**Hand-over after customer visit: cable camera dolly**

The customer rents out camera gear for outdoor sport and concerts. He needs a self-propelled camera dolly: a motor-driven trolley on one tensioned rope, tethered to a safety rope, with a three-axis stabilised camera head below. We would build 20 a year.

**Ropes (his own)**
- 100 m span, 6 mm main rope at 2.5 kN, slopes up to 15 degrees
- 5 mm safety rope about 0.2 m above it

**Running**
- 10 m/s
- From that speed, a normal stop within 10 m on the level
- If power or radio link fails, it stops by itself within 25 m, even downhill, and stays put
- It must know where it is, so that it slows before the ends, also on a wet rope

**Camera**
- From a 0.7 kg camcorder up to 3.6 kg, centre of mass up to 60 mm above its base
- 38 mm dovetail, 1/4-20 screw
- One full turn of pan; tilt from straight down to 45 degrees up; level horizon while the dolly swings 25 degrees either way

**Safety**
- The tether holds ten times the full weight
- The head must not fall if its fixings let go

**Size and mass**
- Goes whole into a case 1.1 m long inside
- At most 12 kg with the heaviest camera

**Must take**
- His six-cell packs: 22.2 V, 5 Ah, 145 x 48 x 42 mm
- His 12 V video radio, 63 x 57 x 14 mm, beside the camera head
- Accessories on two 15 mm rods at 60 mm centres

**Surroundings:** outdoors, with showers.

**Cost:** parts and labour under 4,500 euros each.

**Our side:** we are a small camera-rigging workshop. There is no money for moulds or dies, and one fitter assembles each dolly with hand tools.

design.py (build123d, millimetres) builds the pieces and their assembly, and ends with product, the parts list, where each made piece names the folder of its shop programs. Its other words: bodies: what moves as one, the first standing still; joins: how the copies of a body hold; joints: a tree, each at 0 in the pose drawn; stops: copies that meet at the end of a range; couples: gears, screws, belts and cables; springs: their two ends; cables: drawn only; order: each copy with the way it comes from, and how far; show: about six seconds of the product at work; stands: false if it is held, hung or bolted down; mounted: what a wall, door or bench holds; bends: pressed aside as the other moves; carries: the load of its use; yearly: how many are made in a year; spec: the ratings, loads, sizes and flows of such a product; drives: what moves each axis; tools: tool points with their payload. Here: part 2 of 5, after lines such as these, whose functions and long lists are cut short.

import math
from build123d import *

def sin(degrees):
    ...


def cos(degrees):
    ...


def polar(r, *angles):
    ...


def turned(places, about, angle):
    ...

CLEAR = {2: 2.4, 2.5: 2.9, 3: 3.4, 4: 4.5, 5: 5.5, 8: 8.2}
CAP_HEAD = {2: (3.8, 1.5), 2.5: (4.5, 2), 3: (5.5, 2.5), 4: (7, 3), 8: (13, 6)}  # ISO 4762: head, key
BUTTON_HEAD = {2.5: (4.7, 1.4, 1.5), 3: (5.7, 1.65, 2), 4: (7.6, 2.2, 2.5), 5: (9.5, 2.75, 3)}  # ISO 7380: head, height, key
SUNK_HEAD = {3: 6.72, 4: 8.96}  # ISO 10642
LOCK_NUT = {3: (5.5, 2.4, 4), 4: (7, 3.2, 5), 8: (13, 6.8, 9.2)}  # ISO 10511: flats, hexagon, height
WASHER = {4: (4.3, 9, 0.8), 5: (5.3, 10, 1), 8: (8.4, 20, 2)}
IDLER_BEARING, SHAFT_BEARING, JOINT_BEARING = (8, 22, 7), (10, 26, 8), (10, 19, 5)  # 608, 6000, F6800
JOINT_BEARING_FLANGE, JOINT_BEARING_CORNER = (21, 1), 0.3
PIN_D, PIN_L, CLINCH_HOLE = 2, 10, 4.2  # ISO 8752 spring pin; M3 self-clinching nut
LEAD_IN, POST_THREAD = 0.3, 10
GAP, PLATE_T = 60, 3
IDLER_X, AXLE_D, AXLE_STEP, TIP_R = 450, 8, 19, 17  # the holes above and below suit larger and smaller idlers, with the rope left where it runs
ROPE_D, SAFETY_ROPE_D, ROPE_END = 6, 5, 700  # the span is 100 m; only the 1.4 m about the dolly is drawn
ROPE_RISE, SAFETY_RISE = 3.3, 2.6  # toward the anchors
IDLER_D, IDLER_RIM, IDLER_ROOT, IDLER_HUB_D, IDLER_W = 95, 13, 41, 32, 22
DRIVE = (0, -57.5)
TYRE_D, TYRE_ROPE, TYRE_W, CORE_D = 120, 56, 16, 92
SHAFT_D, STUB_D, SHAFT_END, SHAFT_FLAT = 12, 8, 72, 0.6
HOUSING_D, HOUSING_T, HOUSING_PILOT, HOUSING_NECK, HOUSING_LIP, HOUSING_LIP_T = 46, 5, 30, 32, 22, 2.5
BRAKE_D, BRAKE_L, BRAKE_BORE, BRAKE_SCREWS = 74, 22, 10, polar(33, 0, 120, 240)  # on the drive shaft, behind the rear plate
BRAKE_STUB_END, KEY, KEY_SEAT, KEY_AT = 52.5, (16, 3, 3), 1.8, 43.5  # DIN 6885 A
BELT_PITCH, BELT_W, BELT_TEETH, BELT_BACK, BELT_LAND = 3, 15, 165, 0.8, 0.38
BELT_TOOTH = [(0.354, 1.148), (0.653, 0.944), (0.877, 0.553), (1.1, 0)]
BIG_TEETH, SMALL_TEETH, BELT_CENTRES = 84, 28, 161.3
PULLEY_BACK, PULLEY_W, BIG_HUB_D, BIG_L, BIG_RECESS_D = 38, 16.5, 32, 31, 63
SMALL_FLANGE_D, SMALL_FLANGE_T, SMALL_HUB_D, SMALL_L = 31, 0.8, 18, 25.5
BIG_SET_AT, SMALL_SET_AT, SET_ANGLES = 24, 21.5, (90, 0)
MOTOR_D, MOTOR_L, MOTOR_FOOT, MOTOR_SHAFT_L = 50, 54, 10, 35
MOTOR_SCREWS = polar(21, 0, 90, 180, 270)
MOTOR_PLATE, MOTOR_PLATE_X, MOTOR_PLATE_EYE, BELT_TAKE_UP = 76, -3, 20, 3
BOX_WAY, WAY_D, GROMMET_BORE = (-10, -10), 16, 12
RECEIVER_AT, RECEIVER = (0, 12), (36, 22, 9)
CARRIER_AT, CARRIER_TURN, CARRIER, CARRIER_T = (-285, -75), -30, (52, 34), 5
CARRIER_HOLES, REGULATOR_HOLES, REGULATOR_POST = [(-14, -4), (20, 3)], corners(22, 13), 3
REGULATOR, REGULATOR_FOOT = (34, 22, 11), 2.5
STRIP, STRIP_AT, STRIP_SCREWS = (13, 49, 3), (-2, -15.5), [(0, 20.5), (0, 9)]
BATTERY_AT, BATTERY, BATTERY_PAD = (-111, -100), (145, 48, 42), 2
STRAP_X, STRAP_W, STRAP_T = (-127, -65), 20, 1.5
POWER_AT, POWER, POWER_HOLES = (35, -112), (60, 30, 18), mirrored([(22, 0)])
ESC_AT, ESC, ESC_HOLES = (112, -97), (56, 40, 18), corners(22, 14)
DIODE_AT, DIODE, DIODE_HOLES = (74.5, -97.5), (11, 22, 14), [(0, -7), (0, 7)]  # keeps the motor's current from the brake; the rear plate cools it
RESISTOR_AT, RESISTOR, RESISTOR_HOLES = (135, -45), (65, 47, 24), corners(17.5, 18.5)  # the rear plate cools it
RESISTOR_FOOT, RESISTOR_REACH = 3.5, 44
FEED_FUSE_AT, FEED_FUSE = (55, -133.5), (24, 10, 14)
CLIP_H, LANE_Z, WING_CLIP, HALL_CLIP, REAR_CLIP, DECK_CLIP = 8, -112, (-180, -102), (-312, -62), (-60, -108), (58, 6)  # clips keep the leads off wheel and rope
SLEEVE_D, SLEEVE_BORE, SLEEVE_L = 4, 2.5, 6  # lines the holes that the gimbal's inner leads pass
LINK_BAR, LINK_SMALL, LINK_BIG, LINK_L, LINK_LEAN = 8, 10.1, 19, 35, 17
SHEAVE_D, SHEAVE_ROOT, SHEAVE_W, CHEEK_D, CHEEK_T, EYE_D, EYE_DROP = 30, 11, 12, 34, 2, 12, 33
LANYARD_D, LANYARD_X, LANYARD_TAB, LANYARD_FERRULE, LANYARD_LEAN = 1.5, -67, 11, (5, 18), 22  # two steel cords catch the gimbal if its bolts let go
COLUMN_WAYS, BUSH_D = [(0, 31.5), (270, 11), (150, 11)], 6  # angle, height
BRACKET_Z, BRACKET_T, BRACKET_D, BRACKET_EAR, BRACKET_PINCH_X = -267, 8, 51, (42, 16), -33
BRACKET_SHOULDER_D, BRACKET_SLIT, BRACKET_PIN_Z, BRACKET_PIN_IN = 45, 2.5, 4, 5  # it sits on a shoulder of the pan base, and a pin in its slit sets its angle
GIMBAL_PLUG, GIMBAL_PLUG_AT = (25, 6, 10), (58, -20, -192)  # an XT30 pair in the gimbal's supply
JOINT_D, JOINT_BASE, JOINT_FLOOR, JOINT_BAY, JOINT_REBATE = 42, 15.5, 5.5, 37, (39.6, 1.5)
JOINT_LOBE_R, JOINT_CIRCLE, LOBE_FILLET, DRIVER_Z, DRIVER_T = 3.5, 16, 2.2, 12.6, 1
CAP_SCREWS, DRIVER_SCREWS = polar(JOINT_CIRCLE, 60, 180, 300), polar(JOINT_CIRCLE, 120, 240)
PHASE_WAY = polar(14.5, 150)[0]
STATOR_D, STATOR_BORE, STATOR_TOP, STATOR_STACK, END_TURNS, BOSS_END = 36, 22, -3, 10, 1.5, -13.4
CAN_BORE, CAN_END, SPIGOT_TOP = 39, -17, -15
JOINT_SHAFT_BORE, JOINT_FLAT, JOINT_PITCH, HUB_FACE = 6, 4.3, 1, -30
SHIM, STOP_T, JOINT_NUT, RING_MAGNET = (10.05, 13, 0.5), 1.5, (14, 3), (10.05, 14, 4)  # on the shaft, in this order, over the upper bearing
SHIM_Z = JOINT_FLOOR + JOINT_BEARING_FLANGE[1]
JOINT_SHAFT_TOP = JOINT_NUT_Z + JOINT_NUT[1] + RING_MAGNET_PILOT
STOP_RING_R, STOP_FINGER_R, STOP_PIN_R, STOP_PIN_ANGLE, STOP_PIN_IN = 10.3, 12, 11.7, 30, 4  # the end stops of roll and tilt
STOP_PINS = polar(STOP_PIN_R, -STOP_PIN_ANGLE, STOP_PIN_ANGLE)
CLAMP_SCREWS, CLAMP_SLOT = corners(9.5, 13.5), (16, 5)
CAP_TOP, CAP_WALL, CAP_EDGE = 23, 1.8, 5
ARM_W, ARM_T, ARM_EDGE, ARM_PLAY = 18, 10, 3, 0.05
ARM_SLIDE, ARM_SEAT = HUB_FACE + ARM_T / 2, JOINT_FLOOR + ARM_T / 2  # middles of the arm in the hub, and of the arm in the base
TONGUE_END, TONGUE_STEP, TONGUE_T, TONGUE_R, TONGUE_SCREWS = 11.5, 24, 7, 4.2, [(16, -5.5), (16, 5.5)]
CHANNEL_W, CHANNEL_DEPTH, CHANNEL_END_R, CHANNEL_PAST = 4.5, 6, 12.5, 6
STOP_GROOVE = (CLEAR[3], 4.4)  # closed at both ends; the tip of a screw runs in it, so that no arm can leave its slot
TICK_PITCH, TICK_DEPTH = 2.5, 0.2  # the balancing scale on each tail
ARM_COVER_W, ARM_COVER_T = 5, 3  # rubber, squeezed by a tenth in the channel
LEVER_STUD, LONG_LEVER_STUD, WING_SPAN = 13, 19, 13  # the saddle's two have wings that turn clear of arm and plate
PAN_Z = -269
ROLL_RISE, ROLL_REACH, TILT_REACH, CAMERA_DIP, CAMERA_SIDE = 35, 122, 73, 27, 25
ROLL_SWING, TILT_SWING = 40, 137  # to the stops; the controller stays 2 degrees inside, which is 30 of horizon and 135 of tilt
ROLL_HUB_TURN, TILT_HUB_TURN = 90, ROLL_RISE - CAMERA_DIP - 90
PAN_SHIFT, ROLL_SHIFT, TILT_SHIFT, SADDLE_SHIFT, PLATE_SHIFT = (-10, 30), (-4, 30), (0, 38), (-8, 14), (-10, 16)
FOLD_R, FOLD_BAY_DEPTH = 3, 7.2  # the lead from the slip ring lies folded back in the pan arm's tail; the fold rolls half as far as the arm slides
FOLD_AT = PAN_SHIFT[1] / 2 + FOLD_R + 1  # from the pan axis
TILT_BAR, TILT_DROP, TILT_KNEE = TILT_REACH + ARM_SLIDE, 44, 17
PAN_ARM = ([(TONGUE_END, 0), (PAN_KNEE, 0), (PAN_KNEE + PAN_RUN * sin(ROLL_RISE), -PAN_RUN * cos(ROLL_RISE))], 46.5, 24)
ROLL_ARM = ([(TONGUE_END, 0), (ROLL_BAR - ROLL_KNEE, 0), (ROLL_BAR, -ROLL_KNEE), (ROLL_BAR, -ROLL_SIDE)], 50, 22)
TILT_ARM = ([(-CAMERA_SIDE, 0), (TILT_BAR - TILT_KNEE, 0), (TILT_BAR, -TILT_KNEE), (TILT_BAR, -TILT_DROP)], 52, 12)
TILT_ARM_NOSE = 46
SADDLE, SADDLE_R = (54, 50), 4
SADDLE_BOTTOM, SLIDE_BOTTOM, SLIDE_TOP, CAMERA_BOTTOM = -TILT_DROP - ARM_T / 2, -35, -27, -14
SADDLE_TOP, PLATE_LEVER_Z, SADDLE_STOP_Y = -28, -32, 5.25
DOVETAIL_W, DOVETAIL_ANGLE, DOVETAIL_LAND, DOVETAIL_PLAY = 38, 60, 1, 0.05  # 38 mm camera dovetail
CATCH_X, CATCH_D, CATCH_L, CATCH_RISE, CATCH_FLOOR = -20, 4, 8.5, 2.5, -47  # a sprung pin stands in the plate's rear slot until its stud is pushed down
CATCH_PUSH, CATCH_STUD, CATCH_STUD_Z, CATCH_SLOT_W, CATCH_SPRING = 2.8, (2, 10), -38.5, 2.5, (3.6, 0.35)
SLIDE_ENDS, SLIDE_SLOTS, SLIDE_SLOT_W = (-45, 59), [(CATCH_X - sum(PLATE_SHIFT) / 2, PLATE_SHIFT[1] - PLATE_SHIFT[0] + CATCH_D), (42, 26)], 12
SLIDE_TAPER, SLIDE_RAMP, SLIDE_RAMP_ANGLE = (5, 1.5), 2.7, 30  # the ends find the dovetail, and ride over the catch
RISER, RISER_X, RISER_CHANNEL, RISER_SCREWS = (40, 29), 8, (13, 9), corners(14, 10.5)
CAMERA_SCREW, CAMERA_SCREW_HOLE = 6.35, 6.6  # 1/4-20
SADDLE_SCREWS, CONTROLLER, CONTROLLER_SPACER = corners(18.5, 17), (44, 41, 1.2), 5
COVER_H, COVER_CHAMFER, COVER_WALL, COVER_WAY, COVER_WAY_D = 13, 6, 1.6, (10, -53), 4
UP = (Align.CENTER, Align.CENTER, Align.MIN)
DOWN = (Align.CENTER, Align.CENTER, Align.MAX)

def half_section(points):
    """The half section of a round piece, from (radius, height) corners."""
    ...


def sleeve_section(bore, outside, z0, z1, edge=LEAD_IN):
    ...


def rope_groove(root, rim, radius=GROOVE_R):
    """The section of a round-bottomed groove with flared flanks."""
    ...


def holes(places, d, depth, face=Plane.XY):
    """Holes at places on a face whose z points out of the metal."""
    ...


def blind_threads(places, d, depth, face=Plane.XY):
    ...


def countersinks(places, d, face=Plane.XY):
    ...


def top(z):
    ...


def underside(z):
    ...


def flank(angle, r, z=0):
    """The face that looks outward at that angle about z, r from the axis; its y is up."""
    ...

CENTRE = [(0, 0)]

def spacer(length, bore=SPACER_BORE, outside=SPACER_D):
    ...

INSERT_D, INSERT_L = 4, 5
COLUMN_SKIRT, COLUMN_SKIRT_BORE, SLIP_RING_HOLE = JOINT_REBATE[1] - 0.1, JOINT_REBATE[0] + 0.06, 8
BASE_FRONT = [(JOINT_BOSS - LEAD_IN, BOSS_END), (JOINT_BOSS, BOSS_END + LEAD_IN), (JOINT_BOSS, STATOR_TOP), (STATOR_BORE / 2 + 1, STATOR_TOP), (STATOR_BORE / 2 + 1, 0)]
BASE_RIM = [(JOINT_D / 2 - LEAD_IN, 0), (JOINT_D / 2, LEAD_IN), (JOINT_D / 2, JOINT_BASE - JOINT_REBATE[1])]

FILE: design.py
PAN_BASE_RIM = [(BRACKET_SHOULDER_D / 2 - LEAD_IN, 0), (BRACKET_SHOULDER_D / 2, LEAD_IN), (BRACKET_SHOULDER_D / 2, BRACKET_Z - PAN_Z), (JOINT_D / 2, BRACKET_Z - PAN_Z),
                (JOINT_D / 2, JOINT_BASE - JOINT_REBATE[1] - LEAD_IN), (JOINT_D / 2 - LEAD_IN, JOINT_BASE - JOINT_REBATE[1])]
BASE_REAR = [(JOINT_REBATE[0] / 2, JOINT_BASE - JOINT_REBATE[1]), (JOINT_REBATE[0] / 2, JOINT_BASE)]
JOINT_SEAT = JOINT_BEARING[1] / 2 - 0.005
BASE_BORE = [(JOINT_SEAT + LEAD_IN, JOINT_BASE), (JOINT_SEAT + LEAD_IN, JOINT_FLOOR), (JOINT_SEAT, JOINT_FLOOR - LEAD_IN), (JOINT_SEAT, BOSS_END + LEAD_IN), (JOINT_SEAT + LEAD_IN, BOSS_END)]
CAP_THREAD, DRIVER_THREAD = 7, 5.5


def joint_bay(lobes):
    with BuildSketch() as bay:
        Circle(JOINT_BAY / 2)
        with Locations(*lobes):
            Circle(JOINT_LOBE_R, mode=Mode.SUBTRACT)
        fillet([v for v in bay.vertices() if any(abs(math.dist((v.X, v.Y), lobe) - JOINT_LOBE_R) < 0.01 for lobe in lobes) and math.hypot(v.X, v.Y) > JOINT_BAY / 2 - 0.01], LOBE_FILLET)
    return bay.sketch


def make_joint_base(arm=True):
    with BuildPart() as base:
        revolve(half_section([*BASE_FRONT, *(BASE_RIM if arm else PAN_BASE_RIM), *BASE_REAR, *BASE_BORE]), Axis.Z)
        extrude(top(JOINT_FLOOR) * joint_bay(CAP_SCREWS + DRIVER_SCREWS), JOINT_BASE, dir=(0, 0, 1), mode=Mode.SUBTRACT)
        extrude(top(DRIVER_Z) * joint_bay(CAP_SCREWS), JOINT_BASE, dir=(0, 0, 1), mode=Mode.SUBTRACT)
        blind_threads(CAP_SCREWS, 2.5, CAP_THREAD, top(JOINT_BASE))
        blind_threads(DRIVER_SCREWS, 2, DRIVER_THREAD, top(DRIVER_Z))
        holes([PHASE_WAY], SLEEVE_D, JOINT_FLOOR, top(JOINT_FLOOR))
        if arm:  # the seat of the arm that carries this joint
            with Locations((0, 0, JOINT_FLOOR)):
                Box(JOINT_D, ARM_W + 2 * ARM_PLAY, JOINT_BASE, align=(Align.MIN, Align.CENTER, Align.MIN), mode=Mode.SUBTRACT)
            holes(TONGUE_SCREWS, 3, JOINT_FLOOR, top(JOINT_FLOOR))
            holes(STOP_PINS, PIN_D, STOP_PIN_IN, top(JOINT_FLOOR))
        else:
            holes(CENTRE, PIN_D, BRACKET_PIN_IN, flank(180, JOINT_D / 2, BRACKET_PIN_Z))
    return base.part


def make_pan_base():
    return make_joint_base(arm=False)


JOURNAL = (JOINT_BEARING[0] - 0.01) / 2  # g6
HUB_SHOULDER, HUB_SPIGOT = BOSS_END - JOINT_BEARING_FLANGE[1], CAN_BORE / 2 - 0.02
JOINT_HUB = [(JOURNAL - 0.5, JOINT_SHAFT_TOP), (JOURNAL, JOINT_SHAFT_TOP - 0.5), (JOURNAL, HUB_SHOULDER), (JOURNAL + 1.2, HUB_SHOULDER), (JOURNAL + 1.2, SPIGOT_TOP), (HUB_SPIGOT - LEAD_IN, SPIGOT_TOP),
             (HUB_SPIGOT, SPIGOT_TOP - LEAD_IN), (HUB_SPIGOT, CAN_END), (JOINT_D / 2, CAN_END), (JOINT_D / 2, HUB_FACE)]
SLOT_DEPTH, CLAMP_THREAD = ARM_T + ARM_PLAY, 7
LINER_BORE, LINER_L = 4.5, 36  # it guards the leads from the arm to above the magnet; in the pan shaft it also drives the slip ring, whose stub pushes into it
# The nut is tightened to 3 N m, and clamps both inner rings, this spacer, the shim and the keyed washer against the hub's shoulder, with no load on the balls.
# The spacer is faced to suit its base, within 0.01, so that the bearings have no play.
JOINT_SPACER = (10.1, 13, SHIM_Z - HUB_SHOULDER - 2 * JOINT_BEARING[2])


def make_joint_hub():
    with BuildPart() as hub:
        revolve(half_section([(JOINT_SHAFT_BORE / 2, JOINT_SHAFT_TOP), *JOINT_HUB, (JOINT_SHAFT_BORE / 2, HUB_FACE)]), Axis.Z)
        fillet(hub.edges().filter_by_position(Axis.Z, HUB_SHOULDER - 0.01, HUB_SHOULDER + 0.01).sort_by(SortBy.LENGTH)[0], JOINT_BEARING_CORNER)
        with Locations((0, JOINT_FLAT, SHIM_Z)):  # keys the washer
            Box(JOINT_D, JOINT_D, JOINT_D, align=(Align.CENTER, Align.MIN, Align.MIN), mode=Mode.SUBTRACT)
        with Locations((0, 0, HUB_FACE)):  # the next arm slides here, to balance what it carries
            Box(2 * JOINT_D, ARM_W + 2 * ARM_PLAY, SLOT_DEPTH, align=UP, mode=Mode.SUBTRACT)
        blind_threads(CLAMP_SCREWS, 3, CLAMP_THREAD, underside(HUB_FACE))
        holes(CENTRE, 4, JOINT_D / 2 - 5, flank(270, JOINT_D / 2, ARM_SLIDE))
        holes(CENTRE, 3, JOINT_D / 2 - 5, flank(90, JOINT_D / 2, ARM_SLIDE))  # the arm's stop screw
        countersinks(CENTRE, 3, flank(90, JOINT_D / 2, ARM_SLIDE))
    return hub.part


def make_joint_spacer():
    return spacer(JOINT_SPACER[2], *JOINT_SPACER[:2])


def stop_washer(hub_turn, swing):
    """Keyed on the shaft, it keeps the nut from being turned loose. Its finger swings between the base's two pins; at mid range the hub stands at hub_turn."""
    half = 180 - STOP_PIN_ANGLE - math.degrees(math.asin(PIN_D / 2 / STOP_PIN_R)) - swing
    with BuildSketch() as eye:
        Circle(JOURNAL + 0.1)
        with Locations((0, JOINT_FLAT + 0.1)):
            Rectangle(JOINT_D, JOINT_D, align=(Align.CENTER, Align.MIN), mode=Mode.SUBTRACT)
    with BuildPart() as washer:
        with BuildSketch():
            with BuildLine():
                rim = CenterArc((0, 0), STOP_FINGER_R, 180 - hub_turn - half, 2 * half)
                Polyline(rim @ 0, (0, 0), rim @ 1)
            make_face()
            Circle(STOP_RING_R)
            add(eye.sketch, mode=Mode.SUBTRACT)
        extrude(amount=STOP_T)
    return washer.part


def make_roll_stop():
    return stop_washer(ROLL_HUB_TURN, ROLL_SWING)


def make_tilt_stop():  # the pan joint takes one too, and has no pins
    return stop_washer(TILT_HUB_TURN + CAMERA_DIP, TILT_SWING)


def make_clamp_plate():
    with BuildPart() as plate:
        with BuildSketch():
            Circle(JOINT_D / 2)
            SlotOverall(*CLAMP_SLOT, mode=Mode.SUBTRACT)
        extrude(amount=PLATE_T)
        holes(CLAMP_SCREWS, CLEAR[3], PLATE_T, top(PLATE_T))
        countersinks(CLAMP_SCREWS, 3, top(PLATE_T))
    return plate.part


CAP_SEAT = JOINT_BASE + 4


def make_joint_cap():
    with BuildPart() as cap:
        with Locations((0, 0, JOINT_BASE - COLUMN_SKIRT)):
            Cylinder(JOINT_D / 2, CAP_TOP - JOINT_BASE + COLUMN_SKIRT, align=UP)
        fillet(cap.edges().sort_by(Axis.Z)[-1], CAP_EDGE)
        with Locations((0, 0, JOINT_BASE)):
            Cylinder(JOINT_REBATE[0] / 2 + 0.2, COLUMN_SKIRT, align=DOWN, mode=Mode.SUBTRACT)
        with BuildSketch(top(JOINT_BASE)):
            Circle(JOINT_BAY / 2 - 0.5)
            with Locations(*CAP_SCREWS):
                Circle(JOINT_LOBE_R + 0.3, mode=Mode.SUBTRACT)
        extrude(amount=CAP_TOP - JOINT_BASE - CAP_WALL, mode=Mode.SUBTRACT)
        holes(CAP_SCREWS, CLEAR[2.5], CAP_TOP - JOINT_BASE, top(CAP_TOP))
        holes(CAP_SCREWS, 5, CAP_TOP - CAP_SEAT, top(CAP_TOP))
    return cap.part


# ================================================================ gimbal arms: their outer side, with the cable channel, lies left of their middle line
def lengthened(path, start, end):
    first, last = Vector(*path[0]) - Vector(*path[1]), Vector(*path[-1]) - Vector(*path[-2])
    a, b = Vector(*path[0]) + first.normalized() * start, Vector(*path[-1]) + last.normalized() * end
    return [(a.X, a.Y), *path[1:-1], (b.X, b.Y)]


def beside(path, offset):
    """The corners of a path, moved to its left."""
    lefts = [Vector(a[1] - b[1], b[0] - a[0]).normalized() for a, b in zip(path, path[1:])]
    moved = [Vector(*p) + (m + n) * (offset / (1 + m.dot(n))) for p, m, n in zip(path, lefts[:1] + lefts, lefts + lefts[-1:])]
    return [(p.X, p.Y) for p in moved]


def band(path, bend, right, left):
    with BuildSketch() as strip:
        with BuildLine():
            a = FilletPolyline(*beside(path, right), radius=bend + right)
            b = FilletPolyline(*beside(path, left), radius=bend + left)
            Line(a @ 0, b @ 0)
            Line(a @ 1, b @ 1)
        make_face()
    return strip.sketch


CHANNEL_FLOOR = ARM_T / 2 - CHANNEL_DEPTH


def arm_side(line, tail, bend, nose=0):
    middle = lengthened(line, nose, tail)
    with BuildSketch() as side:
        add(band(middle, bend, -ARM_T / 2, ARM_T / 2))
        with Locations(middle[0], middle[-1]):
            Circle(ARM_T / 2)
    return side.sketch


def channel_line(line, shift, nose=0):
    """The channel runs on into tail and nose, so that the lead stays free while the arm and the saddle slide."""
    return lengthened(line, SADDLE_SHIFT[1] if nose else CHANNEL_PAST, shift[1])


def narrow_side(start, end, side):
    """The arm's side at +z or -z, from the end of that run of its middle line onward."""
    return Plane((*end, side * ARM_W / 2), x_dir=Vector(*end) - Vector(*start), z_dir=(0, 0, side))


def stop_grooves(line, shift, side, nose=0):
    runs = [(narrow_side(*line[-2:], side), 0, shift)] + ([(narrow_side(line[1], line[0], side), SADDLE_STOP_Y, SADDLE_SHIFT)] if nose else [])
    grooves = []
    for face, screw, (inward, outward) in runs:
        with BuildSketch(face) as groove:
            with Locations((screw + (inward + outward) / 2, 0)):
                SlotOverall(outward - inward + 3, STOP_GROOVE[0])
        grooves.append(groove.sketch)
    return grooves


def ticks(tail):
    """They are read at the rim of the hub."""
    return [(JOINT_D / 2 + k * TICK_PITCH, 0) for k in range(int((tail - JOINT_D / 2) / TICK_PITCH) + 1)]


def arm(line, tail, bend, shift, side, nose=0):
    """An arm with a round tail, its stop groove on that side and its scale on the other. With a nose both ends are round; without, it begins with the tongue that sits in a joint's base."""
    channel = channel_line(line, shift, nose)
    run_outs = beside(channel, CHANNEL_FLOOR + CHANNEL_END_R)
    with BuildPart() as link:
        extrude(arm_side(line, tail, bend, nose), ARM_W / 2, both=True)
        fillet(link.edges().group_by(Axis.Z)[0] + link.edges().group_by(Axis.Z)[-1], ARM_EDGE)
        with BuildSketch():
            add(band(channel, bend, CHANNEL_FLOOR, ARM_T))
            with Locations(run_outs[0], run_outs[-1]):
                Circle(CHANNEL_END_R)
        extrude(amount=CHANNEL_W / 2, both=True, mode=Mode.SUBTRACT)
        for groove in stop_grooves(line, shift, side, nose):
            extrude(groove, -STOP_GROOVE[1], mode=Mode.SUBTRACT)
        with Locations(narrow_side(*line[-2:], -side)):
            with Locations(*ticks(tail)):
                Box(TICK_DEPTH / sin(45), ARM_T, TICK_DEPTH / sin(45), rotation=(0, 45, 0), mode=Mode.SUBTRACT)
        if not nose:
            with Locations((TONGUE_END, 0)):
                Box(ARM_T, 2 * ARM_T, 2 * ARM_W, align=(Align.MAX, Align.CENTER, Align.CENTER), mode=Mode.SUBTRACT)
            with BuildSketch():
                with Locations((TONGUE_STEP, TONGUE_T - ARM_T / 2)):
                    RectangleRounded(TONGUE_STEP, ARM_T, TONGUE_R, align=(Align.MAX, Align.MIN))
            extrude(amount=ARM_W, both=True, mode=Mode.SUBTRACT)
            holes([(-x, z) for x, z in TONGUE_SCREWS], CLEAR[3], ARM_T, flank(90, ARM_T / 2))
    return link.part


def in_pan_tail(past, depth):
    """The place that lies that far past the pan axis, and that deep under the arm's outer side."""
    return beside(lengthened(PAN_ARM[0], 0, past), ARM_T / 2 - depth)[-1]


FOLD_ENDS = [FOLD_AT + shift / 2 for shift in PAN_SHIFT]


def make_pan_arm():
    plain = arm(*PAN_ARM, PAN_SHIFT, 1)
    with BuildPart() as link:
        add(plain)
        with BuildSketch():  # the channel is deeper where the fold rolls
            SlotCenterPoint(*[in_pan_tail(past, FOLD_BAY_DEPTH - CHANNEL_END_R) for past in (sum(FOLD_ENDS) / 2, FOLD_ENDS[1])], 2 * CHANNEL_END_R)
        extrude(amount=CHANNEL_W / 2, both=True, mode=Mode.SUBTRACT)
    return link.part


def make_roll_arm():
    return arm(*ROLL_ARM, ROLL_SHIFT, -1)


def make_tilt_arm():
    return arm(*TILT_ARM, TILT_SHIFT, -1, TILT_ARM_NOSE)


def channel_cover(line, _tail, bend):
    """A rubber strip that is pushed into the channel over the lead, and pulled out to change it."""
    face = ARM_T / 2 - 0.2
    with BuildPart() as cover:
        extrude(band(lengthened(line, TONGUE_END - TONGUE_STEP, 4 - JOINT_D / 2), bend, face - ARM_COVER_T, face), ARM_COVER_W / 2, both=True)
    return cover.part


def make_pan_arm_cover():
    return channel_cover(*PAN_ARM)


def make_roll_arm_cover():
    return channel_cover(*ROLL_ARM)


def make_tilt_arm_cover():
    return channel_cover(*TILT_ARM)


# ================================================================ camera carrier
def dovetail_flank(z):
    return DOVETAIL_W / 2 - (z - SLIDE_BOTTOM - DOVETAIL_LAND) / math.tan(math.radians(DOVETAIL_ANGLE))


SADDLE_CLAMP_SCREWS = turned(CLAMP_SCREWS, (0, 0), 90)
SADDLE_BACK, SADDLE_STOP = flank(180, SADDLE[0] / 2), [(-SADDLE_STOP_Y, -TILT_DROP)]
CATCH_BORE, CATCH_SLOT_DEPTH = CATCH_D + 0.15, SADDLE[0] / 2 + CATCH_X - 1
CATCH_SLOT_Z, CATCH_SLOT_L = CATCH_STUD_Z - CATCH_PUSH / 2, CATCH_PUSH + CATCH_STUD[0]


def make_saddle():
    half = [(dovetail_flank(z) + DOVETAIL_PLAY, z) for z in (SLIDE_BOTTOM, SADDLE_TOP)]
    with BuildPart() as saddle:
        with BuildSketch(top(SADDLE_BOTTOM)):
            RectangleRounded(*SADDLE, SADDLE_R)
        extrude(amount=SADDLE_TOP - SADDLE_BOTTOM)
        with BuildSketch(Plane.YZ):
            Polygon(*half, *[(-y, z) for y, z in half[::-1]], align=None)
        extrude(amount=SADDLE[0], both=True, mode=Mode.SUBTRACT)
        with Locations((0, 0, SADDLE_BOTTOM)):
            Box(ARM_W + 2 * ARM_PLAY, 2 * SADDLE[1], SLOT_DEPTH, align=UP, mode=Mode.SUBTRACT)
        blind_threads(SADDLE_CLAMP_SCREWS + SADDLE_SCREWS, 3, CLAMP_THREAD, underside(SADDLE_BOTTOM))
        holes(CENTRE, 4, SADDLE[0] / 2 - 5, flank(0, SADDLE[0] / 2, -TILT_DROP))
        holes(CENTRE, 4, SADDLE[1] / 4, flank(90, SADDLE[1] / 2, PLATE_LEVER_Z))
        holes(SADDLE_STOP, 3, SADDLE[0] / 2 - 5, SADDLE_BACK)
        countersinks(SADDLE_STOP, 3, SADDLE_BACK)
        holes([(CATCH_X, 0)], CATCH_BORE, SLIDE_BOTTOM - CATCH_FLOOR, top(SLIDE_BOTTOM))
        with BuildSketch(SADDLE_BACK):
            with Locations((0, CATCH_SLOT_Z)):
                SlotOverall(CATCH_SLOT_L, CATCH_SLOT_W, rotation=90)
        extrude(amount=-CATCH_SLOT_DEPTH, mode=Mode.SUBTRACT)
    return saddle.part


CATCH_FOOT = SLIDE_BOTTOM + CATCH_RISE - CATCH_L
CATCH_STUD_FACE = flank(180, CATCH_D / 2, CATCH_STUD_Z - CATCH_FOOT)


def make_catch_pin():
    with BuildPart() as pin:
        Cylinder(CATCH_D / 2, CATCH_L, align=UP)
        chamfer(pin.edges().filter_by(GeomType.CIRCLE), LEAD_IN)
        holes(CENTRE, CATCH_STUD[0], CATCH_D, CATCH_STUD_FACE)
    return pin.part


def make_catch_spring():
    return make_ring(CATCH_SPRING[0] - 2 * CATCH_SPRING[1], CATCH_SPRING[0], CATCH_FOOT - CATCH_FLOOR)


CONTROLLER_Z = SADDLE_BOTTOM - CONTROLLER_SPACER - CONTROLLER[2]
COVER_SEAT, COVER_GAP = CONTROLLER_Z - 3.8, 0.3


def make_controller_cover():
    with BuildPart() as cover:
        with BuildSketch(top(SADDLE_BOTTOM - COVER_GAP)):
            RectangleRounded(*SADDLE, SADDLE_R)
        extrude(amount=COVER_CHAMFER - COVER_H + COVER_GAP)
        for wall, mode in ((0, Mode.ADD), (COVER_WALL, Mode.SUBTRACT)):
            knee, floor = SADDLE_BOTTOM - COVER_H + COVER_CHAMFER + wall / 2, SADDLE_BOTTOM - COVER_H + wall
            for z, inset in ((knee, wall), (floor, COVER_CHAMFER + wall / 2)):
                with BuildSketch(top(z)):
                    RectangleRounded(SADDLE[0] - 2 * inset, SADDLE[1] - 2 * inset, SADDLE_R - wall)
            loft(ruled=True, mode=mode)
        with BuildSketch(top(knee)):
            RectangleRounded(SADDLE[0] - 2 * COVER_WALL, SADDLE[1] - 2 * COVER_WALL, SADDLE_R - COVER_WALL)
        extrude(amount=COVER_H, mode=Mode.SUBTRACT)
        with Locations(*[(x, y, CONTROLLER_Z) for x, y in SADDLE_SCREWS]):
            Cylinder(4, CONTROLLER_Z - COVER_SEAT, align=DOWN)
            Cylinder(4.2, CONTROLLER_Z - SADDLE_BOTTOM + COVER_H - COVER_WALL + 0.2, align=DOWN)
        holes(SADDLE_SCREWS, CLEAR[3], COVER_H, top(CONTROLLER_Z))
        holes(SADDLE_SCREWS, 6.2, COVER_H, top(COVER_SEAT))
        holes([(-COVER_WAY[0], COVER_WAY[1])], COVER_WAY_D, 2 * COVER_WALL, flank(180, SADDLE[0] / 2))
    return cover.part


SLIDE_SCREWS, SLIDE_T = turned(RISER_SCREWS, (RISER_X, 0), 0), SLIDE_TOP - SLIDE_BOTTOM
SCREW_RECESS = (12, 4)  # without the riser, the camera screw holds a tall camera straight on the plate


def slide_plan(past=0):
    """The corners of the camera plate's underside, with its tapered ends run on by past."""
    run, inset = SLIDE_TAPER
    nose = DOVETAIL_W / 2 - inset * (run + past) / run
    half = [(SLIDE_ENDS[0] - past, nose), (SLIDE_ENDS[0] + run, DOVETAIL_W / 2), (SLIDE_ENDS[1] - run, DOVETAIL_W / 2), (SLIDE_ENDS[1] + past, nose)]
    return [(x, -y) for x, y in half] + half[::-1]


def make_camera_plate():
    with BuildPart() as plate:
        with BuildSketch(top(SLIDE_BOTTOM)):
            Polygon(*slide_plan(SLIDE_T), align=None)
        extrude(amount=DOVETAIL_LAND)
        extrude(plate.faces().sort_by(Axis.Z)[-1], SLIDE_T - DOVETAIL_LAND, taper=90 - DOVETAIL_ANGLE)
        with Locations((sum(SLIDE_ENDS) / 2, 0, SLIDE_BOTTOM)):
            Box(SLIDE_ENDS[1] - SLIDE_ENDS[0], DOVETAIL_W, SLIDE_T, align=UP, mode=Mode.INTERSECT)
        with BuildSketch(Plane.XZ):
            for x, inward in zip(SLIDE_ENDS, (1, -1)):
                ramp = [(x, SLIDE_BOTTOM), (x + inward * SLIDE_RAMP / math.tan(math.radians(SLIDE_RAMP_ANGLE)), SLIDE_BOTTOM), (x, SLIDE_BOTTOM + SLIDE_RAMP)]
                Polygon(*ramp[::inward], align=None)
        extrude(amount=DOVETAIL_W, both=True, mode=Mode.SUBTRACT)
        with BuildSketch(top(SLIDE_TOP)):
            for x, length in SLIDE_SLOTS:
                with Locations((x, 0)):
                    SlotOverall(length, SLIDE_SLOT_W)
        extrude(amount=-SLIDE_T, mode=Mode.SUBTRACT)
        holes([(RISER_X, 0)], CAMERA_SCREW_HOLE, SLIDE_T, top(SLIDE_TOP))
        holes([(RISER_X, 0)], *SCREW_RECESS, underside(SLIDE_BOTTOM))
        holes(SLIDE_SCREWS, CLEAR[3], SLIDE_T, top(SLIDE_TOP))
        countersinks(SLIDE_SCREWS, 3, underside(SLIDE_BOTTOM))
    return plate.part


RISER_H = CAMERA_BOTTOM - SLIDE_TOP


def make_riser():
    with BuildPart() as riser:
        with BuildSketch():
            RectangleRounded(*RISER, 2)
        extrude(amount=RISER_H)
        Box(2 * RISER[0], *RISER_CHANNEL, align=UP, mode=Mode.SUBTRACT)
        holes(CENTRE, CAMERA_SCREW_HOLE, RISER_H, top(RISER_H))
        blind_threads(RISER_SCREWS, 3, CLAMP_THREAD, underside(0))
    return riser.part


# ================================================================ standard parts
def hexagon(flats, z=0):
    with BuildSketch(top(z)) as outline:
        RegularPolygon(flats / 2, 6, major_radius=False)
    return outline.sketch


def shank(d, length):
    return [(0, -length), (0.38 * d, -length), (d / 2, 0.12 * d - length)]


def make_cap_screw(d, length):
    head, key = CAP_HEAD[d]
    with BuildPart() as screw:
        revolve(half_section([*shank(d, length), (d / 2, 0), (head / 2, 0), (head / 2, 0.9 * d), (0.45 * head, d), (0, d)]), Axis.Z)
        extrude(hexagon(key, d), -0.55 * d, mode=Mode.SUBTRACT)
    return screw.part


def make_button_screw(d, length):
    head, high, key = BUTTON_HEAD[d]
    with BuildPart() as screw:
        revolve(half_section([*shank(d, length), (d / 2, 0), (head / 2, 0), (head / 2, 0.15 * high), (0.45 * head, 0.4 * high), (0.2 * head, high), (0, high)]), Axis.Z)
        extrude(hexagon(key, high), -0.6 * high, mode=Mode.SUBTRACT)
    return screw.part


def make_sunk_screw(d, length):
    with BuildPart() as screw:
        revolve(half_section([*shank(d, length), (d / 2, (d - SUNK_HEAD[d]) / 2), (SUNK_HEAD[d] / 2, 0), (0, 0)]), Axis.Z)
        extrude(hexagon(BUTTON_HEAD[d][2]), -0.44 * d, mode=Mode.SUBTRACT)
    return screw.part


def make_pan_screw():  # M2 x 5
    with BuildPart() as screw:
        revolve(half_section([*shank(2, 5), (1, 0), (2, 0), (2, 0.7), (1.2, 1.6), (0, 1.6)]), Axis.Z)
    return screw.part


def make_set_screw(d, length):
    with BuildPart() as screw:
        revolve(half_section([*shank(d, length), (d / 2, 0), (0, 0)]), Axis.Z)
        extrude(hexagon(d / 2), -0.39 * length, mode=Mode.SUBTRACT)
    return screw.part


def make_spring_pin(d, length, taper):  # ISO 8752
    with BuildPart() as pin:
        Cylinder(d / 2, length, align=DOWN)
        chamfer(pin.edges().filter_by(GeomType.CIRCLE), taper, 0.1 * d)
        holes(CENTRE, 0.6 * d, length)
        Box(d, 0.12 * d, length, align=(Align.MIN, Align.CENTER, Align.MAX), mode=Mode.SUBTRACT)
    return pin.part


def make_catch_stud():  # ISO 8746
    d, length = CATCH_STUD
    with BuildPart() as stud:
        revolve(half_section([*shank(d, length), (d / 2, 0), (0.9 * d, 0), (0.8 * d, 0.35 * d), (0.4 * d, 0.6 * d), (0, 0.65 * d)]), Axis.Z)
    return stud.part


def make_key():
    with BuildPart() as key:
        with BuildSketch():
            SlotOverall(*KEY[:2])
        extrude(amount=KEY[2])
        chamfer(key.edges().group_by(Axis.Z)[0] + key.edges().group_by(Axis.Z)[-1], 0.2)
    return key.part


def make_clinch_nut():  # M3
    with BuildPart() as nut:
        revolve(half_section([(1.5, -0.9), (CLINCH_HOLE / 2, -0.9), (CLINCH_HOLE / 2, 0), (3.15, 0), (3.15, 1.5), (1.5, 1.5)]), Axis.Z)
    return nut.part


def make_nut(d, flats, thick, height=0):
    with BuildPart() as nut:
        revolve(half_section([(d / 2, 0), (flats / 2, 0), (0.58 * flats, 0.06 * flats), (0.58 * flats, thick - 0.06 * flats), (flats / 2, thick), (d / 2, thick)]), Axis.Z)
        extrude(hexagon(flats), thick, mode=Mode.INTERSECT)
        if height:  # the nylon ring's collar
            revolve(half_section([(d / 2, thick), (0.47 * flats, thick), (0.4 * flats, height), (d / 2, height)]), Axis.Z)
    return nut.part


def make_lock_nut(d):
    return make_nut(d, *LOCK_NUT[d])


def make_ring(bore, outside, length):
    with BuildPart() as ring:
        Cylinder(outside / 2, length, align=UP)
        if bore:
            holes(CENTRE, bore, length, top(length))
    return ring.part


def make_insert():
    with BuildPart() as insert:
        Cylinder(INSERT_D / 2, INSERT_L, align=DOWN)
        holes(CENTRE, 3, INSERT_L)
    return insert.part


def make_standoff(d, flats, length, depth):
    with BuildPart() as standoff:
        extrude(hexagon(flats), length)
        holes(CENTRE, d, depth, top(length))
        holes(CENTRE, d, depth, underside(0))
    return standoff.part


def race(size):
    return size[0] + 0.32 * (size[1] - size[0])


def make_inner_ring(size, corner=0):
    with BuildPart() as ring:
        add(make_ring(size[0], race(size), size[2]))
        if corner:
            chamfer(ring.edges().filter_by(GeomType.CIRCLE).sort_by(SortBy.RADIUS)[:2], corner)
    return ring.part


def make_outer_ring(size, flange=None):
    bore, outside, wide = race(size) / 2 + 0.05, size[1] / 2, size[2]
    land = outside - 0.16 * (size[1] - size[0])
    with BuildPart() as ring:  # with its balls and seals
        revolve(half_section([(bore, 0.3), (land, 0.3), (land, 0), (outside, 0), (outside, wide), (land, wide), (land, wide - 0.3), (bore, wide - 0.3)]), Axis.Z)
        if flange:
            revolve(half_section([(land, wide - flange[1]), (flange[0] / 2, wide - flange[1]), (flange[0] / 2, wide), (land, wide)]), Axis.Z)
    return ring.part


def make_grommet():
    with BuildPart() as grommet:
        r, lip = WAY_D / 2, WAY_D / 2 + 2
        revolve(half_section([(GROMMET_BORE / 2, -3), (r - 0.5, -3), (r + 0.5, -0.4), (r + 0.5, 0), (r, 0), (r, PLATE_T), (lip, PLATE_T), (lip, PLATE_T + 1.5), (GROMMET_BORE / 2, PLATE_T + 1.5)]), Axis.Z)
    return grommet.part


def make_cable_bush():
    with BuildPart() as bush:
        revolve(half_section([(2, -3.2), (BUSH_D / 2 + 0.05, -3.2), (BUSH_D / 2 + 0.05, 0), (4, 0), (3, 3), (2, 3)]), Axis.Z)
    return bush.part


def make_cable_clip():  # a self-adhesive base with its tie; the leads run along x
    with BuildPart() as clip:
        Box(10, 10, 1.5, align=UP)
        Box(3, 4, CLIP_H - 4, align=UP)
        with BuildSketch(Plane.YZ):
            with Locations((0, CLIP_H)):
                Circle(5)
                Circle(4, mode=Mode.SUBTRACT)
        extrude(amount=1.25, both=True)
    return clip.part


def make_lever(stud):  # its tip is at z = 0
    with BuildPart() as lever:
        revolve(half_section([(0, 0), (1.6, 0), (2, 0.4), (2, stud), (4.5, stud), (4.5, stud + 4.2), (3.7, stud + 5), (0, stud + 5)]), Axis.Z)
        with BuildSketch(top(stud + 1.5)):
            SlotCenterPoint((6, 0), (12, 0), 3.5)
        extrude(amount=3)
    return lever.part


def make_wing_lever(stud, cone=False):  # its tip is at z = 0; a cone lies along the dovetail's flank
    rise = 1 / math.tan(math.radians(DOVETAIL_ANGLE))
    tip = [(0, 0.4 * rise), (0.4, 0.4 * rise), (2, 2 * rise)] if cone else [(0, 0), (1.6, 0), (2, 0.4)]
    with BuildPart() as lever:
        revolve(half_section([*tip, (2, stud), (3.5, stud), (3.5, stud + 4.2), (2.7, stud + 5), (0, stud + 5)]), Axis.Z)
        with BuildSketch(top(stud + 1)):
            SlotOverall(WING_SPAN, 3)
        extrude(amount=7)
    return lever.part


def make_thumb_screw():  # M4 x 16
    with BuildPart() as screw:
        revolve(half_section([*shank(4, 16), (2, 0), (4, 0), (4, 6), (0, 6)]), Axis.Z)
        with BuildSketch(top(6)):
            Circle(6.5)
            with PolarLocations(7, 10):
                Circle(1.2, mode=Mode.SUBTRACT)
        extrude(amount=6)
    return screw.part


CAMERA_SCREW_L = 9


def make_camera_screw():
    with BuildPart() as screw:
        revolve(half_section([*shank(CAMERA_SCREW, CAMERA_SCREW_L), (CAMERA_SCREW / 2, 0), (5.5, 0), (5.5, 3.5), (0, 3.5)]), Axis.Z)
        extrude(hexagon(4, 3.5), -2.5, mode=Mode.SUBTRACT)
    return screw.part


# ================================================================ belt drive, bought
def pitch_radius(teeth):
    return teeth * BELT_PITCH / (2 * math.pi)


BELT_LEAN = math.degrees(math.asin((pitch_radius(BIG_TEETH) - pitch_radius(SMALL_TEETH)) / BELT_CENTRES))
BELT_RUN = BELT_CENTRES * cos(BELT_LEAN)


def toothed(teeth, first):
    """A pulley's section, with its first groove at that angle."""
    r = pitch_radius(teeth) - BELT_LAND
    with BuildSketch() as groove:
        Polygon((0.3, 1), (-1.28, 0.92), (-1.28, -0.92), (0.3, -1), align=None)
        fillet(groove.vertices().sort_by(Axis.X)[:2], 0.88)
    with BuildSketch() as wheel:
        Circle(r)
        with PolarLocations(r, teeth, first):
            add(groove.sketch, mode=Mode.SUBTRACT)
    return wheel.sketch


def make_large_pulley():
    with BuildPart() as pulley:
        extrude(toothed(BIG_TEETH, 90 - BELT_LEAN + 180 / BIG_TEETH), PULLEY_W)
        holes(CENTRE, BIG_RECESS_D, 3.5, top(PULLEY_W))
        holes(CENTRE, BIG_RECESS_D, 7, underside(0))
        Cylinder(BIG_HUB_D / 2, BIG_L, align=UP)
        chamfer(pulley.edges().sort_by(Axis.Z)[-1], 0.8)
        holes(CENTRE, STUB_D, BIG_L, top(BIG_L))
        for angle in SET_ANGLES:
            holes(CENTRE, 5, BIG_HUB_D / 2, flank(angle, BIG_HUB_D / 2, BIG_SET_AT))
    return pulley.part


def make_small_pulley():
    with BuildPart() as pulley:
        extrude(toothed(SMALL_TEETH, 90 - BELT_LEAN + (BELT_RUN / BELT_PITCH - 0.5) * 360 / SMALL_TEETH), PULLEY_W)
        with Locations((0, 0, -SMALL_FLANGE_T), (0, 0, PULLEY_W)):
            Cylinder(SMALL_FLANGE_D / 2, SMALL_FLANGE_T, align=UP)
        Cylinder(SMALL_HUB_D / 2, SMALL_L, align=UP)
        holes(CENTRE, STUB_D, 2 * SMALL_L, top(SMALL_L))
        for angle in SET_ANGLES:
            holes(CENTRE, 4, SMALL_HUB_D / 2, flank(angle, SMALL_HUB_D / 2, SMALL_SET_AT))
    return pulley.part


def on_belt(s, h):
    """The point s along the belt, clockwise from the top of the large pulley, and h outside its pitch line."""
    for x, r, leaves, wrap in ((0, pitch_radius(BIG_TEETH), 90 - BELT_LEAN, 180 - 2 * BELT_LEAN), (BELT_CENTRES, pitch_radius(SMALL_TEETH), 270 + BELT_LEAN, 180 + 2 * BELT_LEAN)):
        if s < BELT_RUN:
            return x + (r + h) * cos(leaves) + s * sin(leaves), (r + h) * sin(leaves) - s * cos(leaves)
        s, r = s - BELT_RUN, pitch_radius(BIG_TEETH + SMALL_TEETH) - r
        if s < r * math.radians(wrap) or x:
            return BELT_CENTRES - x + (r + h) * cos(leaves - math.degrees(s / r)), (r + h) * sin(leaves - math.degrees(s / r))
        s -= r * math.radians(wrap)


def make_belt():
    half = [(u, -BELT_LAND - depth) for u, depth in BELT_TOOTH]
    inside = [on_belt((k + 0.5) * BELT_PITCH + u, h) for k in range(BELT_TEETH) for u, h in [(-u, h) for u, h in half[::-1]] + half]
    big, small = [pitch_radius(teeth) + BELT_BACK for teeth in (BIG_TEETH, SMALL_TEETH)]
    a, b = (big * sin(BELT_LEAN), big * cos(BELT_LEAN)), (BELT_CENTRES + small * sin(BELT_LEAN), small * cos(BELT_LEAN))
    with BuildPart() as belt:
        with BuildLine() as back:
            Line(a, b)
            ThreePointArc(b, (BELT_CENTRES + small, 0), (b[0], -b[1]))
            Line((b[0], -b[1]), (a[0], -a[1]))
            ThreePointArc((a[0], -a[1]), (-big, 0), a)
        extrude(Face(back.wire(), [Wire.make_polygon(inside)]), BELT_W, dir=(0, 0, 1))
    return belt.part


def make_motor_stator():
    with BuildPart() as stator:
        revolve(half_section([(STUB_D / 2 + 0.04, 2), (MOTOR_PLATE_EYE / 2 - 0.1, 2), (MOTOR_PLATE_EYE / 2 - 0.1, 0), (MOTOR_D / 2, 0), (MOTOR_D / 2, -MOTOR_FOOT), (9, -MOTOR_FOOT), (9, -MOTOR_FOOT - 2),
                              (20.5, -MOTOR_FOOT - 2), (20.5, 7 - MOTOR_L), (6, 7 - MOTOR_L), (6, 4.05 - MOTOR_L), (STUB_D / 2 + 0.04, 4.05 - MOTOR_L)]), Axis.Z)
        holes(MOTOR_SCREWS, 4, 7)
    return stator.part

def make_motor_bell():
    with BuildPart() as bell:
        revolve(half_section([(0, -MOTOR_L), (MOTOR_D / 2 - 3, -MOTOR_L), (MOTOR_D / 2, 3 - MOTOR_L), (MOTOR_D / 2, -MOTOR_FOOT - 1), (21, -MOTOR_FOOT - 1), (21, 4 - MOTOR_L), (STUB_D / 2, 4 - MOTOR_L),
                              (STUB_D / 2, MOTOR_SHAFT_L - 0.5), (STUB_D / 2 - 0.5, MOTOR_SHAFT_L), (0, MOTOR_SHAFT_L)]), Axis.Z)
        holes(polar(14, *range(0, 360, 60)), 9, 4, underside(-MOTOR_L))
        with Locations((0, STUB_D / 2 - SHAFT_FLAT, MOTOR_SHAFT_L)):
            Box(STUB_D, STUB_D, 20, align=(Align.CENTER, Align.MIN, Align.MAX), mode=Mode.SUBTRACT)
    return bell.part


BRAKE_DISC, BRAKE_HUB = (28, 3, 6), (9, 2, 20)  # radius, from, to


def make_brake_body():  # pressure plate, armature, springs and coil; z from the rear plate
    (disc, back, face), (hub, _, end) = BRAKE_DISC, BRAKE_HUB
    with BuildPart() as body:
        revolve(half_section([(HOUSING_PILOT / 2, 0), (BRAKE_D / 2, 0), (BRAKE_D / 2, BRAKE_L - 0.5), (BRAKE_D / 2 - 0.5, BRAKE_L), (0, BRAKE_L), (0, end + 0.7), (hub + 1, end + 0.7), (hub + 1, face + 0.1),
                              (disc + 1, face + 0.1), (disc + 1, back - 0.1), (HOUSING_PILOT / 2, back - 0.1)]), Axis.Z)
        holes(BRAKE_SCREWS, CLEAR[3], BRAKE_L, top(BRAKE_L))
    return body.part


def make_brake_rotor():
    (disc, back, face), (hub, start, end) = BRAKE_DISC, BRAKE_HUB
    with BuildPart() as rotor:
        revolve(half_section([(BRAKE_BORE / 2 + 0.5, start), (hub, start), (hub, back), (disc, back), (disc, face), (hub, face), (hub, end), (BRAKE_BORE / 2, end), (BRAKE_BORE / 2, start + 0.5)]), Axis.Z)
        Box(BRAKE_BORE / 2 + 1.4, KEY[1] + 0.02, BRAKE_L, align=(Align.MIN, Align.CENTER, Align.MIN), mode=Mode.SUBTRACT)
    return rotor.part


# ================================================================ ropes and tether, bought
IDLER_ROPE, SHEAVE_ROPE = IDLER_ROOT + ROPE_D / 2, SHEAVE_ROOT + SAFETY_ROPE_D / 2
ROPE_BEND = math.degrees(math.asin((IDLER_ROPE + TYRE_ROPE) / math.hypot(IDLER_X, DRIVE[1])) - math.atan2(-DRIVE[1], IDLER_X))


def make_main_rope():  # under both idlers and over the drive wheel
    a, b = (TYRE_ROPE * sin(ROPE_BEND), DRIVE[1] + TYRE_ROPE * cos(ROPE_BEND)), (IDLER_X - IDLER_ROPE * sin(ROPE_BEND), -IDLER_ROPE * cos(ROPE_BEND))
    c = (IDLER_X + IDLER_ROPE * sin(ROPE_RISE), -IDLER_ROPE * cos(ROPE_RISE))
    with BuildPart() as rope:
        with BuildLine(Plane.XZ) as path:
            ThreePointArc((-a[0], a[1]), (0, DRIVE[1] + TYRE_ROPE), a)
            Line(a, b)
            ThreePointArc(b, (IDLER_X, -IDLER_ROPE), c)
            Line(c, (ROPE_END, c[1] + (ROPE_END - c[0]) * math.tan(math.radians(ROPE_RISE))))
            mirror(path.edges().sort_by(Axis.X)[1:], Plane.YZ)
        with BuildSketch(Plane(path.wire() @ 0, z_dir=path.wire() % 0)):
            Circle(ROPE_D / 2)
        sweep(path=path.wire())
    return rope.part


def make_safety_rope():  # about the safety pulley's axle
    a = (SHEAVE_ROPE * sin(SAFETY_RISE), -SHEAVE_ROPE * cos(SAFETY_RISE))
    end = (ROPE_END, a[1] + (ROPE_END - a[0]) * math.tan(math.radians(SAFETY_RISE)))
    with BuildPart() as rope:
        with BuildLine(Plane.XZ) as path:
            Line((-end[0], end[1]), (-a[0], a[1]))
            ThreePointArc((-a[0], a[1]), (0, -SHEAVE_ROPE), a)
            Line(a, end)
        with BuildSketch(Plane(path.wire() @ 0, z_dir=path.wire() % 0)):
            Circle(SAFETY_ROPE_D / 2)
        sweep(path=path.wire())
    return rope.part


LINK_TAPER = math.degrees(math.asin((LINK_BIG - LINK_SMALL) / LINK_L))
GATE = Plane((-LINK_SMALL * cos(LINK_TAPER), -LINK_SMALL * sin(LINK_TAPER), 0), x_dir=(0, 0, 1), z_dir=(-sin(LINK_TAPER), cos(LINK_TAPER), 0))
GATE_L = LINK_L * cos(LINK_TAPER)


def make_carabiner():
    low, high = (LINK_SMALL * cos(LINK_TAPER), -LINK_SMALL * sin(LINK_TAPER)), (LINK_BIG * cos(LINK_TAPER), LINK_L - LINK_BIG * sin(LINK_TAPER))
    with BuildPart() as frame:
        with BuildLine() as path:
            ThreePointArc((-low[0], low[1]), (0, -LINK_SMALL), low)
            Line(low, high)
            ThreePointArc(high, (0, LINK_L + LINK_BIG), (-high[0], high[1]))
        with BuildSketch(GATE):
            Circle(LINK_BAR / 2)
        sweep(path=path.wire())
    return frame.part


def make_carabiner_gate():
    with BuildPart() as gate:
        with BuildSketch(GATE):
            Circle(LINK_BAR / 2 - 0.3)
        extrude(amount=GATE_L)
    return gate.part


def make_carabiner_sleeve():
    bore = LINK_BAR / 2 - 0.3
    with BuildPart() as sleeve:
        revolve(GATE * half_section([(bore, 11), (5, 11), (6.3, 15), (6.3, 25), (5, 29), (bore, 29)]), Axis(GATE.origin, GATE.z_dir))
    return sleeve.part


def make_lanyard_eye():
    bore, outside, thick = WASHER[5]
    with BuildPart() as eye:
        with BuildSketch():
            Circle(outside / 2)
            Rectangle(LANYARD_TAB, 6, align=(Align.MAX, Align.CENTER))
            Circle(bore / 2, mode=Mode.SUBTRACT)
        extrude(amount=thick)
        with BuildSketch(Plane.XZ):
            with Locations((-LANYARD_TAB, LANYARD_FERRULE[0] / 2 + 0.1)):
                Circle(LANYARD_FERRULE[0] / 2)
        extrude(amount=LANYARD_FERRULE[1] / 2, both=True)
    return eye.part


def make_safety_pulley():
    out, knee, ankle = SHEAVE_W / 2 + 0.1, -CHEEK_D / 2 - 1, -EYE_DROP + 8
    with BuildPart() as block:
        with BuildSketch(Plane.YZ):  # the cheeks close in to the eye
            half = [(CHEEK_D, out + CHEEK_T), (knee, out + CHEEK_T), (ankle, CHEEK_T + 0.5), (-2 * EYE_DROP, CHEEK_T + 0.5), (-2 * EYE_DROP, 0), (ankle + 0.5, 0), (knee + 1, out), (CHEEK_D, out)]
            Polygon(*half, align=None)
            mirror(about=Plane.XZ)
        extrude(amount=CHEEK_D, both=True)
        with BuildSketch():
            Circle(CHEEK_D / 2)
            SlotCenterPoint((0, -EYE_DROP / 2), (0, 0), 2 * EYE_D - 1)
            with Locations((0, -EYE_DROP)):
                Circle(EYE_D / 2, mode=Mode.SUBTRACT)
        extrude(amount=CHEEK_D, both=True, mode=Mode.INTERSECT)
        holes(CENTRE, 5, CHEEK_D, top(CHEEK_D / 2))
    return block.part


def make_safety_axle():
    out = SHEAVE_W / 2 + 0.1 + CHEEK_T
    half = [(2.5, out), (3.8, out), (2.5, out + 2), (0, out + 2.4)]
    with BuildPart() as axle:
        revolve(half_section(half + [(r, -z) for r, z in half[::-1]]), Axis.Z)
    return axle.part


def make_safety_sheave():
    with BuildPart() as sheave:
        revolve(sleeve_section(5.08, SHEAVE_D, -SHEAVE_W / 2, SHEAVE_W / 2), Axis.Z)
        revolve(rope_groove(SHEAVE_ROOT, SHEAVE_D / 2, SAFETY_ROPE_D / 2 + 0.1), Axis.Z, mode=Mode.SUBTRACT)
    return sheave.part


# ================================================================ electrics, bought
def make_battery():
    with BuildPart() as pack:
        Box(*BATTERY, align=UP)
        fillet(pack.edges().filter_by(Axis.X), 3)
    return pack.part


def make_battery_pad():
    with BuildPart() as pad:
        Box(*BATTERY[:2], BATTERY_PAD, align=UP)
    return pad.part


def make_battery_strap():
    behind = PLATE_T + BATTERY_PAD
    with BuildPart() as strap:
        with BuildSketch(Plane.YZ):
            with Locations((0, (BATTERY[2] - behind) / 2)):
                RectangleRounded(BATTERY[1] + 2 * STRAP_T, BATTERY[2] + behind + 2 * STRAP_T, STRAP_T + 0.2)
                RectangleRounded(BATTERY[1], BATTERY[2] + behind, 0.2, mode=Mode.SUBTRACT)
        extrude(amount=STRAP_W / 2, both=True)
    return strap.part


XT90 = (21, 10)


def make_power_switch():
    with BuildPart() as unit:
        Box(*POWER, align=UP)
        fillet(unit.edges().filter_by(Axis.Z), 2)
        with BuildSketch(flank(180, POWER[0] / 2, POWER[2] / 2)):
            RectangleRounded(*XT90, 2)
        extrude(amount=-9, mode=Mode.SUBTRACT)
        with Locations((-8, 0, POWER[2])):  # the lid of the fuse
            Box(14, 26, 4, align=UP)
        holes(POWER_HOLES, 3, 3.8, underside(0))
    return unit.part


def make_stop_button():
    with BuildPart() as button:
        revolve(half_section([(0, 0), (6, 0), (6, 6), (11, 6), (11, 9), (7, 12), (0, 12)]), Axis.Z)
    return button.part


def make_battery_plug():
    with BuildPart() as plug:
        with BuildSketch(top(-9)):
            RectangleRounded(XT90[0] + 0.04, XT90[1] + 0.04, 2)
        extrude(amount=23)
    return plug.part


def make_gimbal_plug():
    with BuildPart() as plug:
        Box(*GIMBAL_PLUG)
        fillet(plug.edges().filter_by(Axis.X), 2)
    return plug.part


def make_feed_fuse():
    with BuildPart() as holder:
        Box(*FEED_FUSE, align=UP)
        fillet(holder.edges().group_by(Axis.Z)[-1], 2)
    return holder.part


def make_speed_controller():
    with BuildPart() as case:
        Box(*ESC, align=UP)
        fillet(case.edges().filter_by(Axis.Z), 2)
        with Locations((0, 0, ESC[2])):
            with GridLocations(0, 5, 1, 7):  # cooling fins
                Box(ESC[0], 2.5, 3, align=DOWN, mode=Mode.SUBTRACT)
        holes(ESC_HOLES, 3, 5, underside(0))
    return case.part


def make_blocking_diode():
    with BuildPart() as case:
        Box(*DIODE, align=UP)
        fillet(case.edges().filter_by(Axis.Z), 1)
        holes(DIODE_HOLES, 3, 5, underside(0))
    return case.part


def make_brake_resistor():
    long, wide, high = RESISTOR
    with BuildPart() as case:
        Box(long, wide, RESISTOR_FOOT, align=UP)
        Box(long, high, high, align=UP)
        with Locations((0, 0, high)):
            with GridLocations(0, 4, 1, 5):  # ribs
                Box(long, 2, 2, align=DOWN, mode=Mode.SUBTRACT)
        with Locations((0, 0, high / 2)):  # the two tags
            Box(2 * RESISTOR_REACH + 4, 5, 3)
        holes(RESISTOR_HOLES, CLEAR[3], RESISTOR_FOOT, top(RESISTOR_FOOT))
    return case.part


def make_regulator():
    with BuildPart() as module:
        with BuildSketch():
            RectangleRounded(CARRIER[0] - 2, CARRIER[1] - 2, 3)
        extrude(amount=REGULATOR_FOOT)
        Box(*REGULATOR, align=UP)
        chamfer(module.edges().group_by(Axis.Z)[-1], 0.8)
        holes(REGULATOR_HOLES, CLEAR[3], REGULATOR_FOOT, top(REGULATOR_FOOT))
        holes(turned(STRIP_SCREWS, STRIP_AT, 0), 2.5, 6, top(REGULATOR[2]))
    return module.part


def make_receiver():
    with BuildPart() as case:
        Box(*RECEIVER, align=UP)
        chamfer(case.edges().group_by(Axis.Z)[-1], 1)
    return case.part


def make_bulkhead(thread, flange, thick, out, inside, bore=0, body=None):
    """A panel fitting whose flange lies on z = 0, with its thread below."""
    with BuildPart() as fitting:
        extrude(hexagon(flange), thick)
        with Locations((0, 0, -inside)):
            Cylinder(thread / 2, inside, align=UP)
        Cylinder((body or thread) / 2, out, align=UP)
        chamfer(fitting.edges().sort_by(Axis.Z)[-1], 0.12 * thread)
        if bore:
            holes(CENTRE, bore, out + inside, top(out))
    return fitting.part
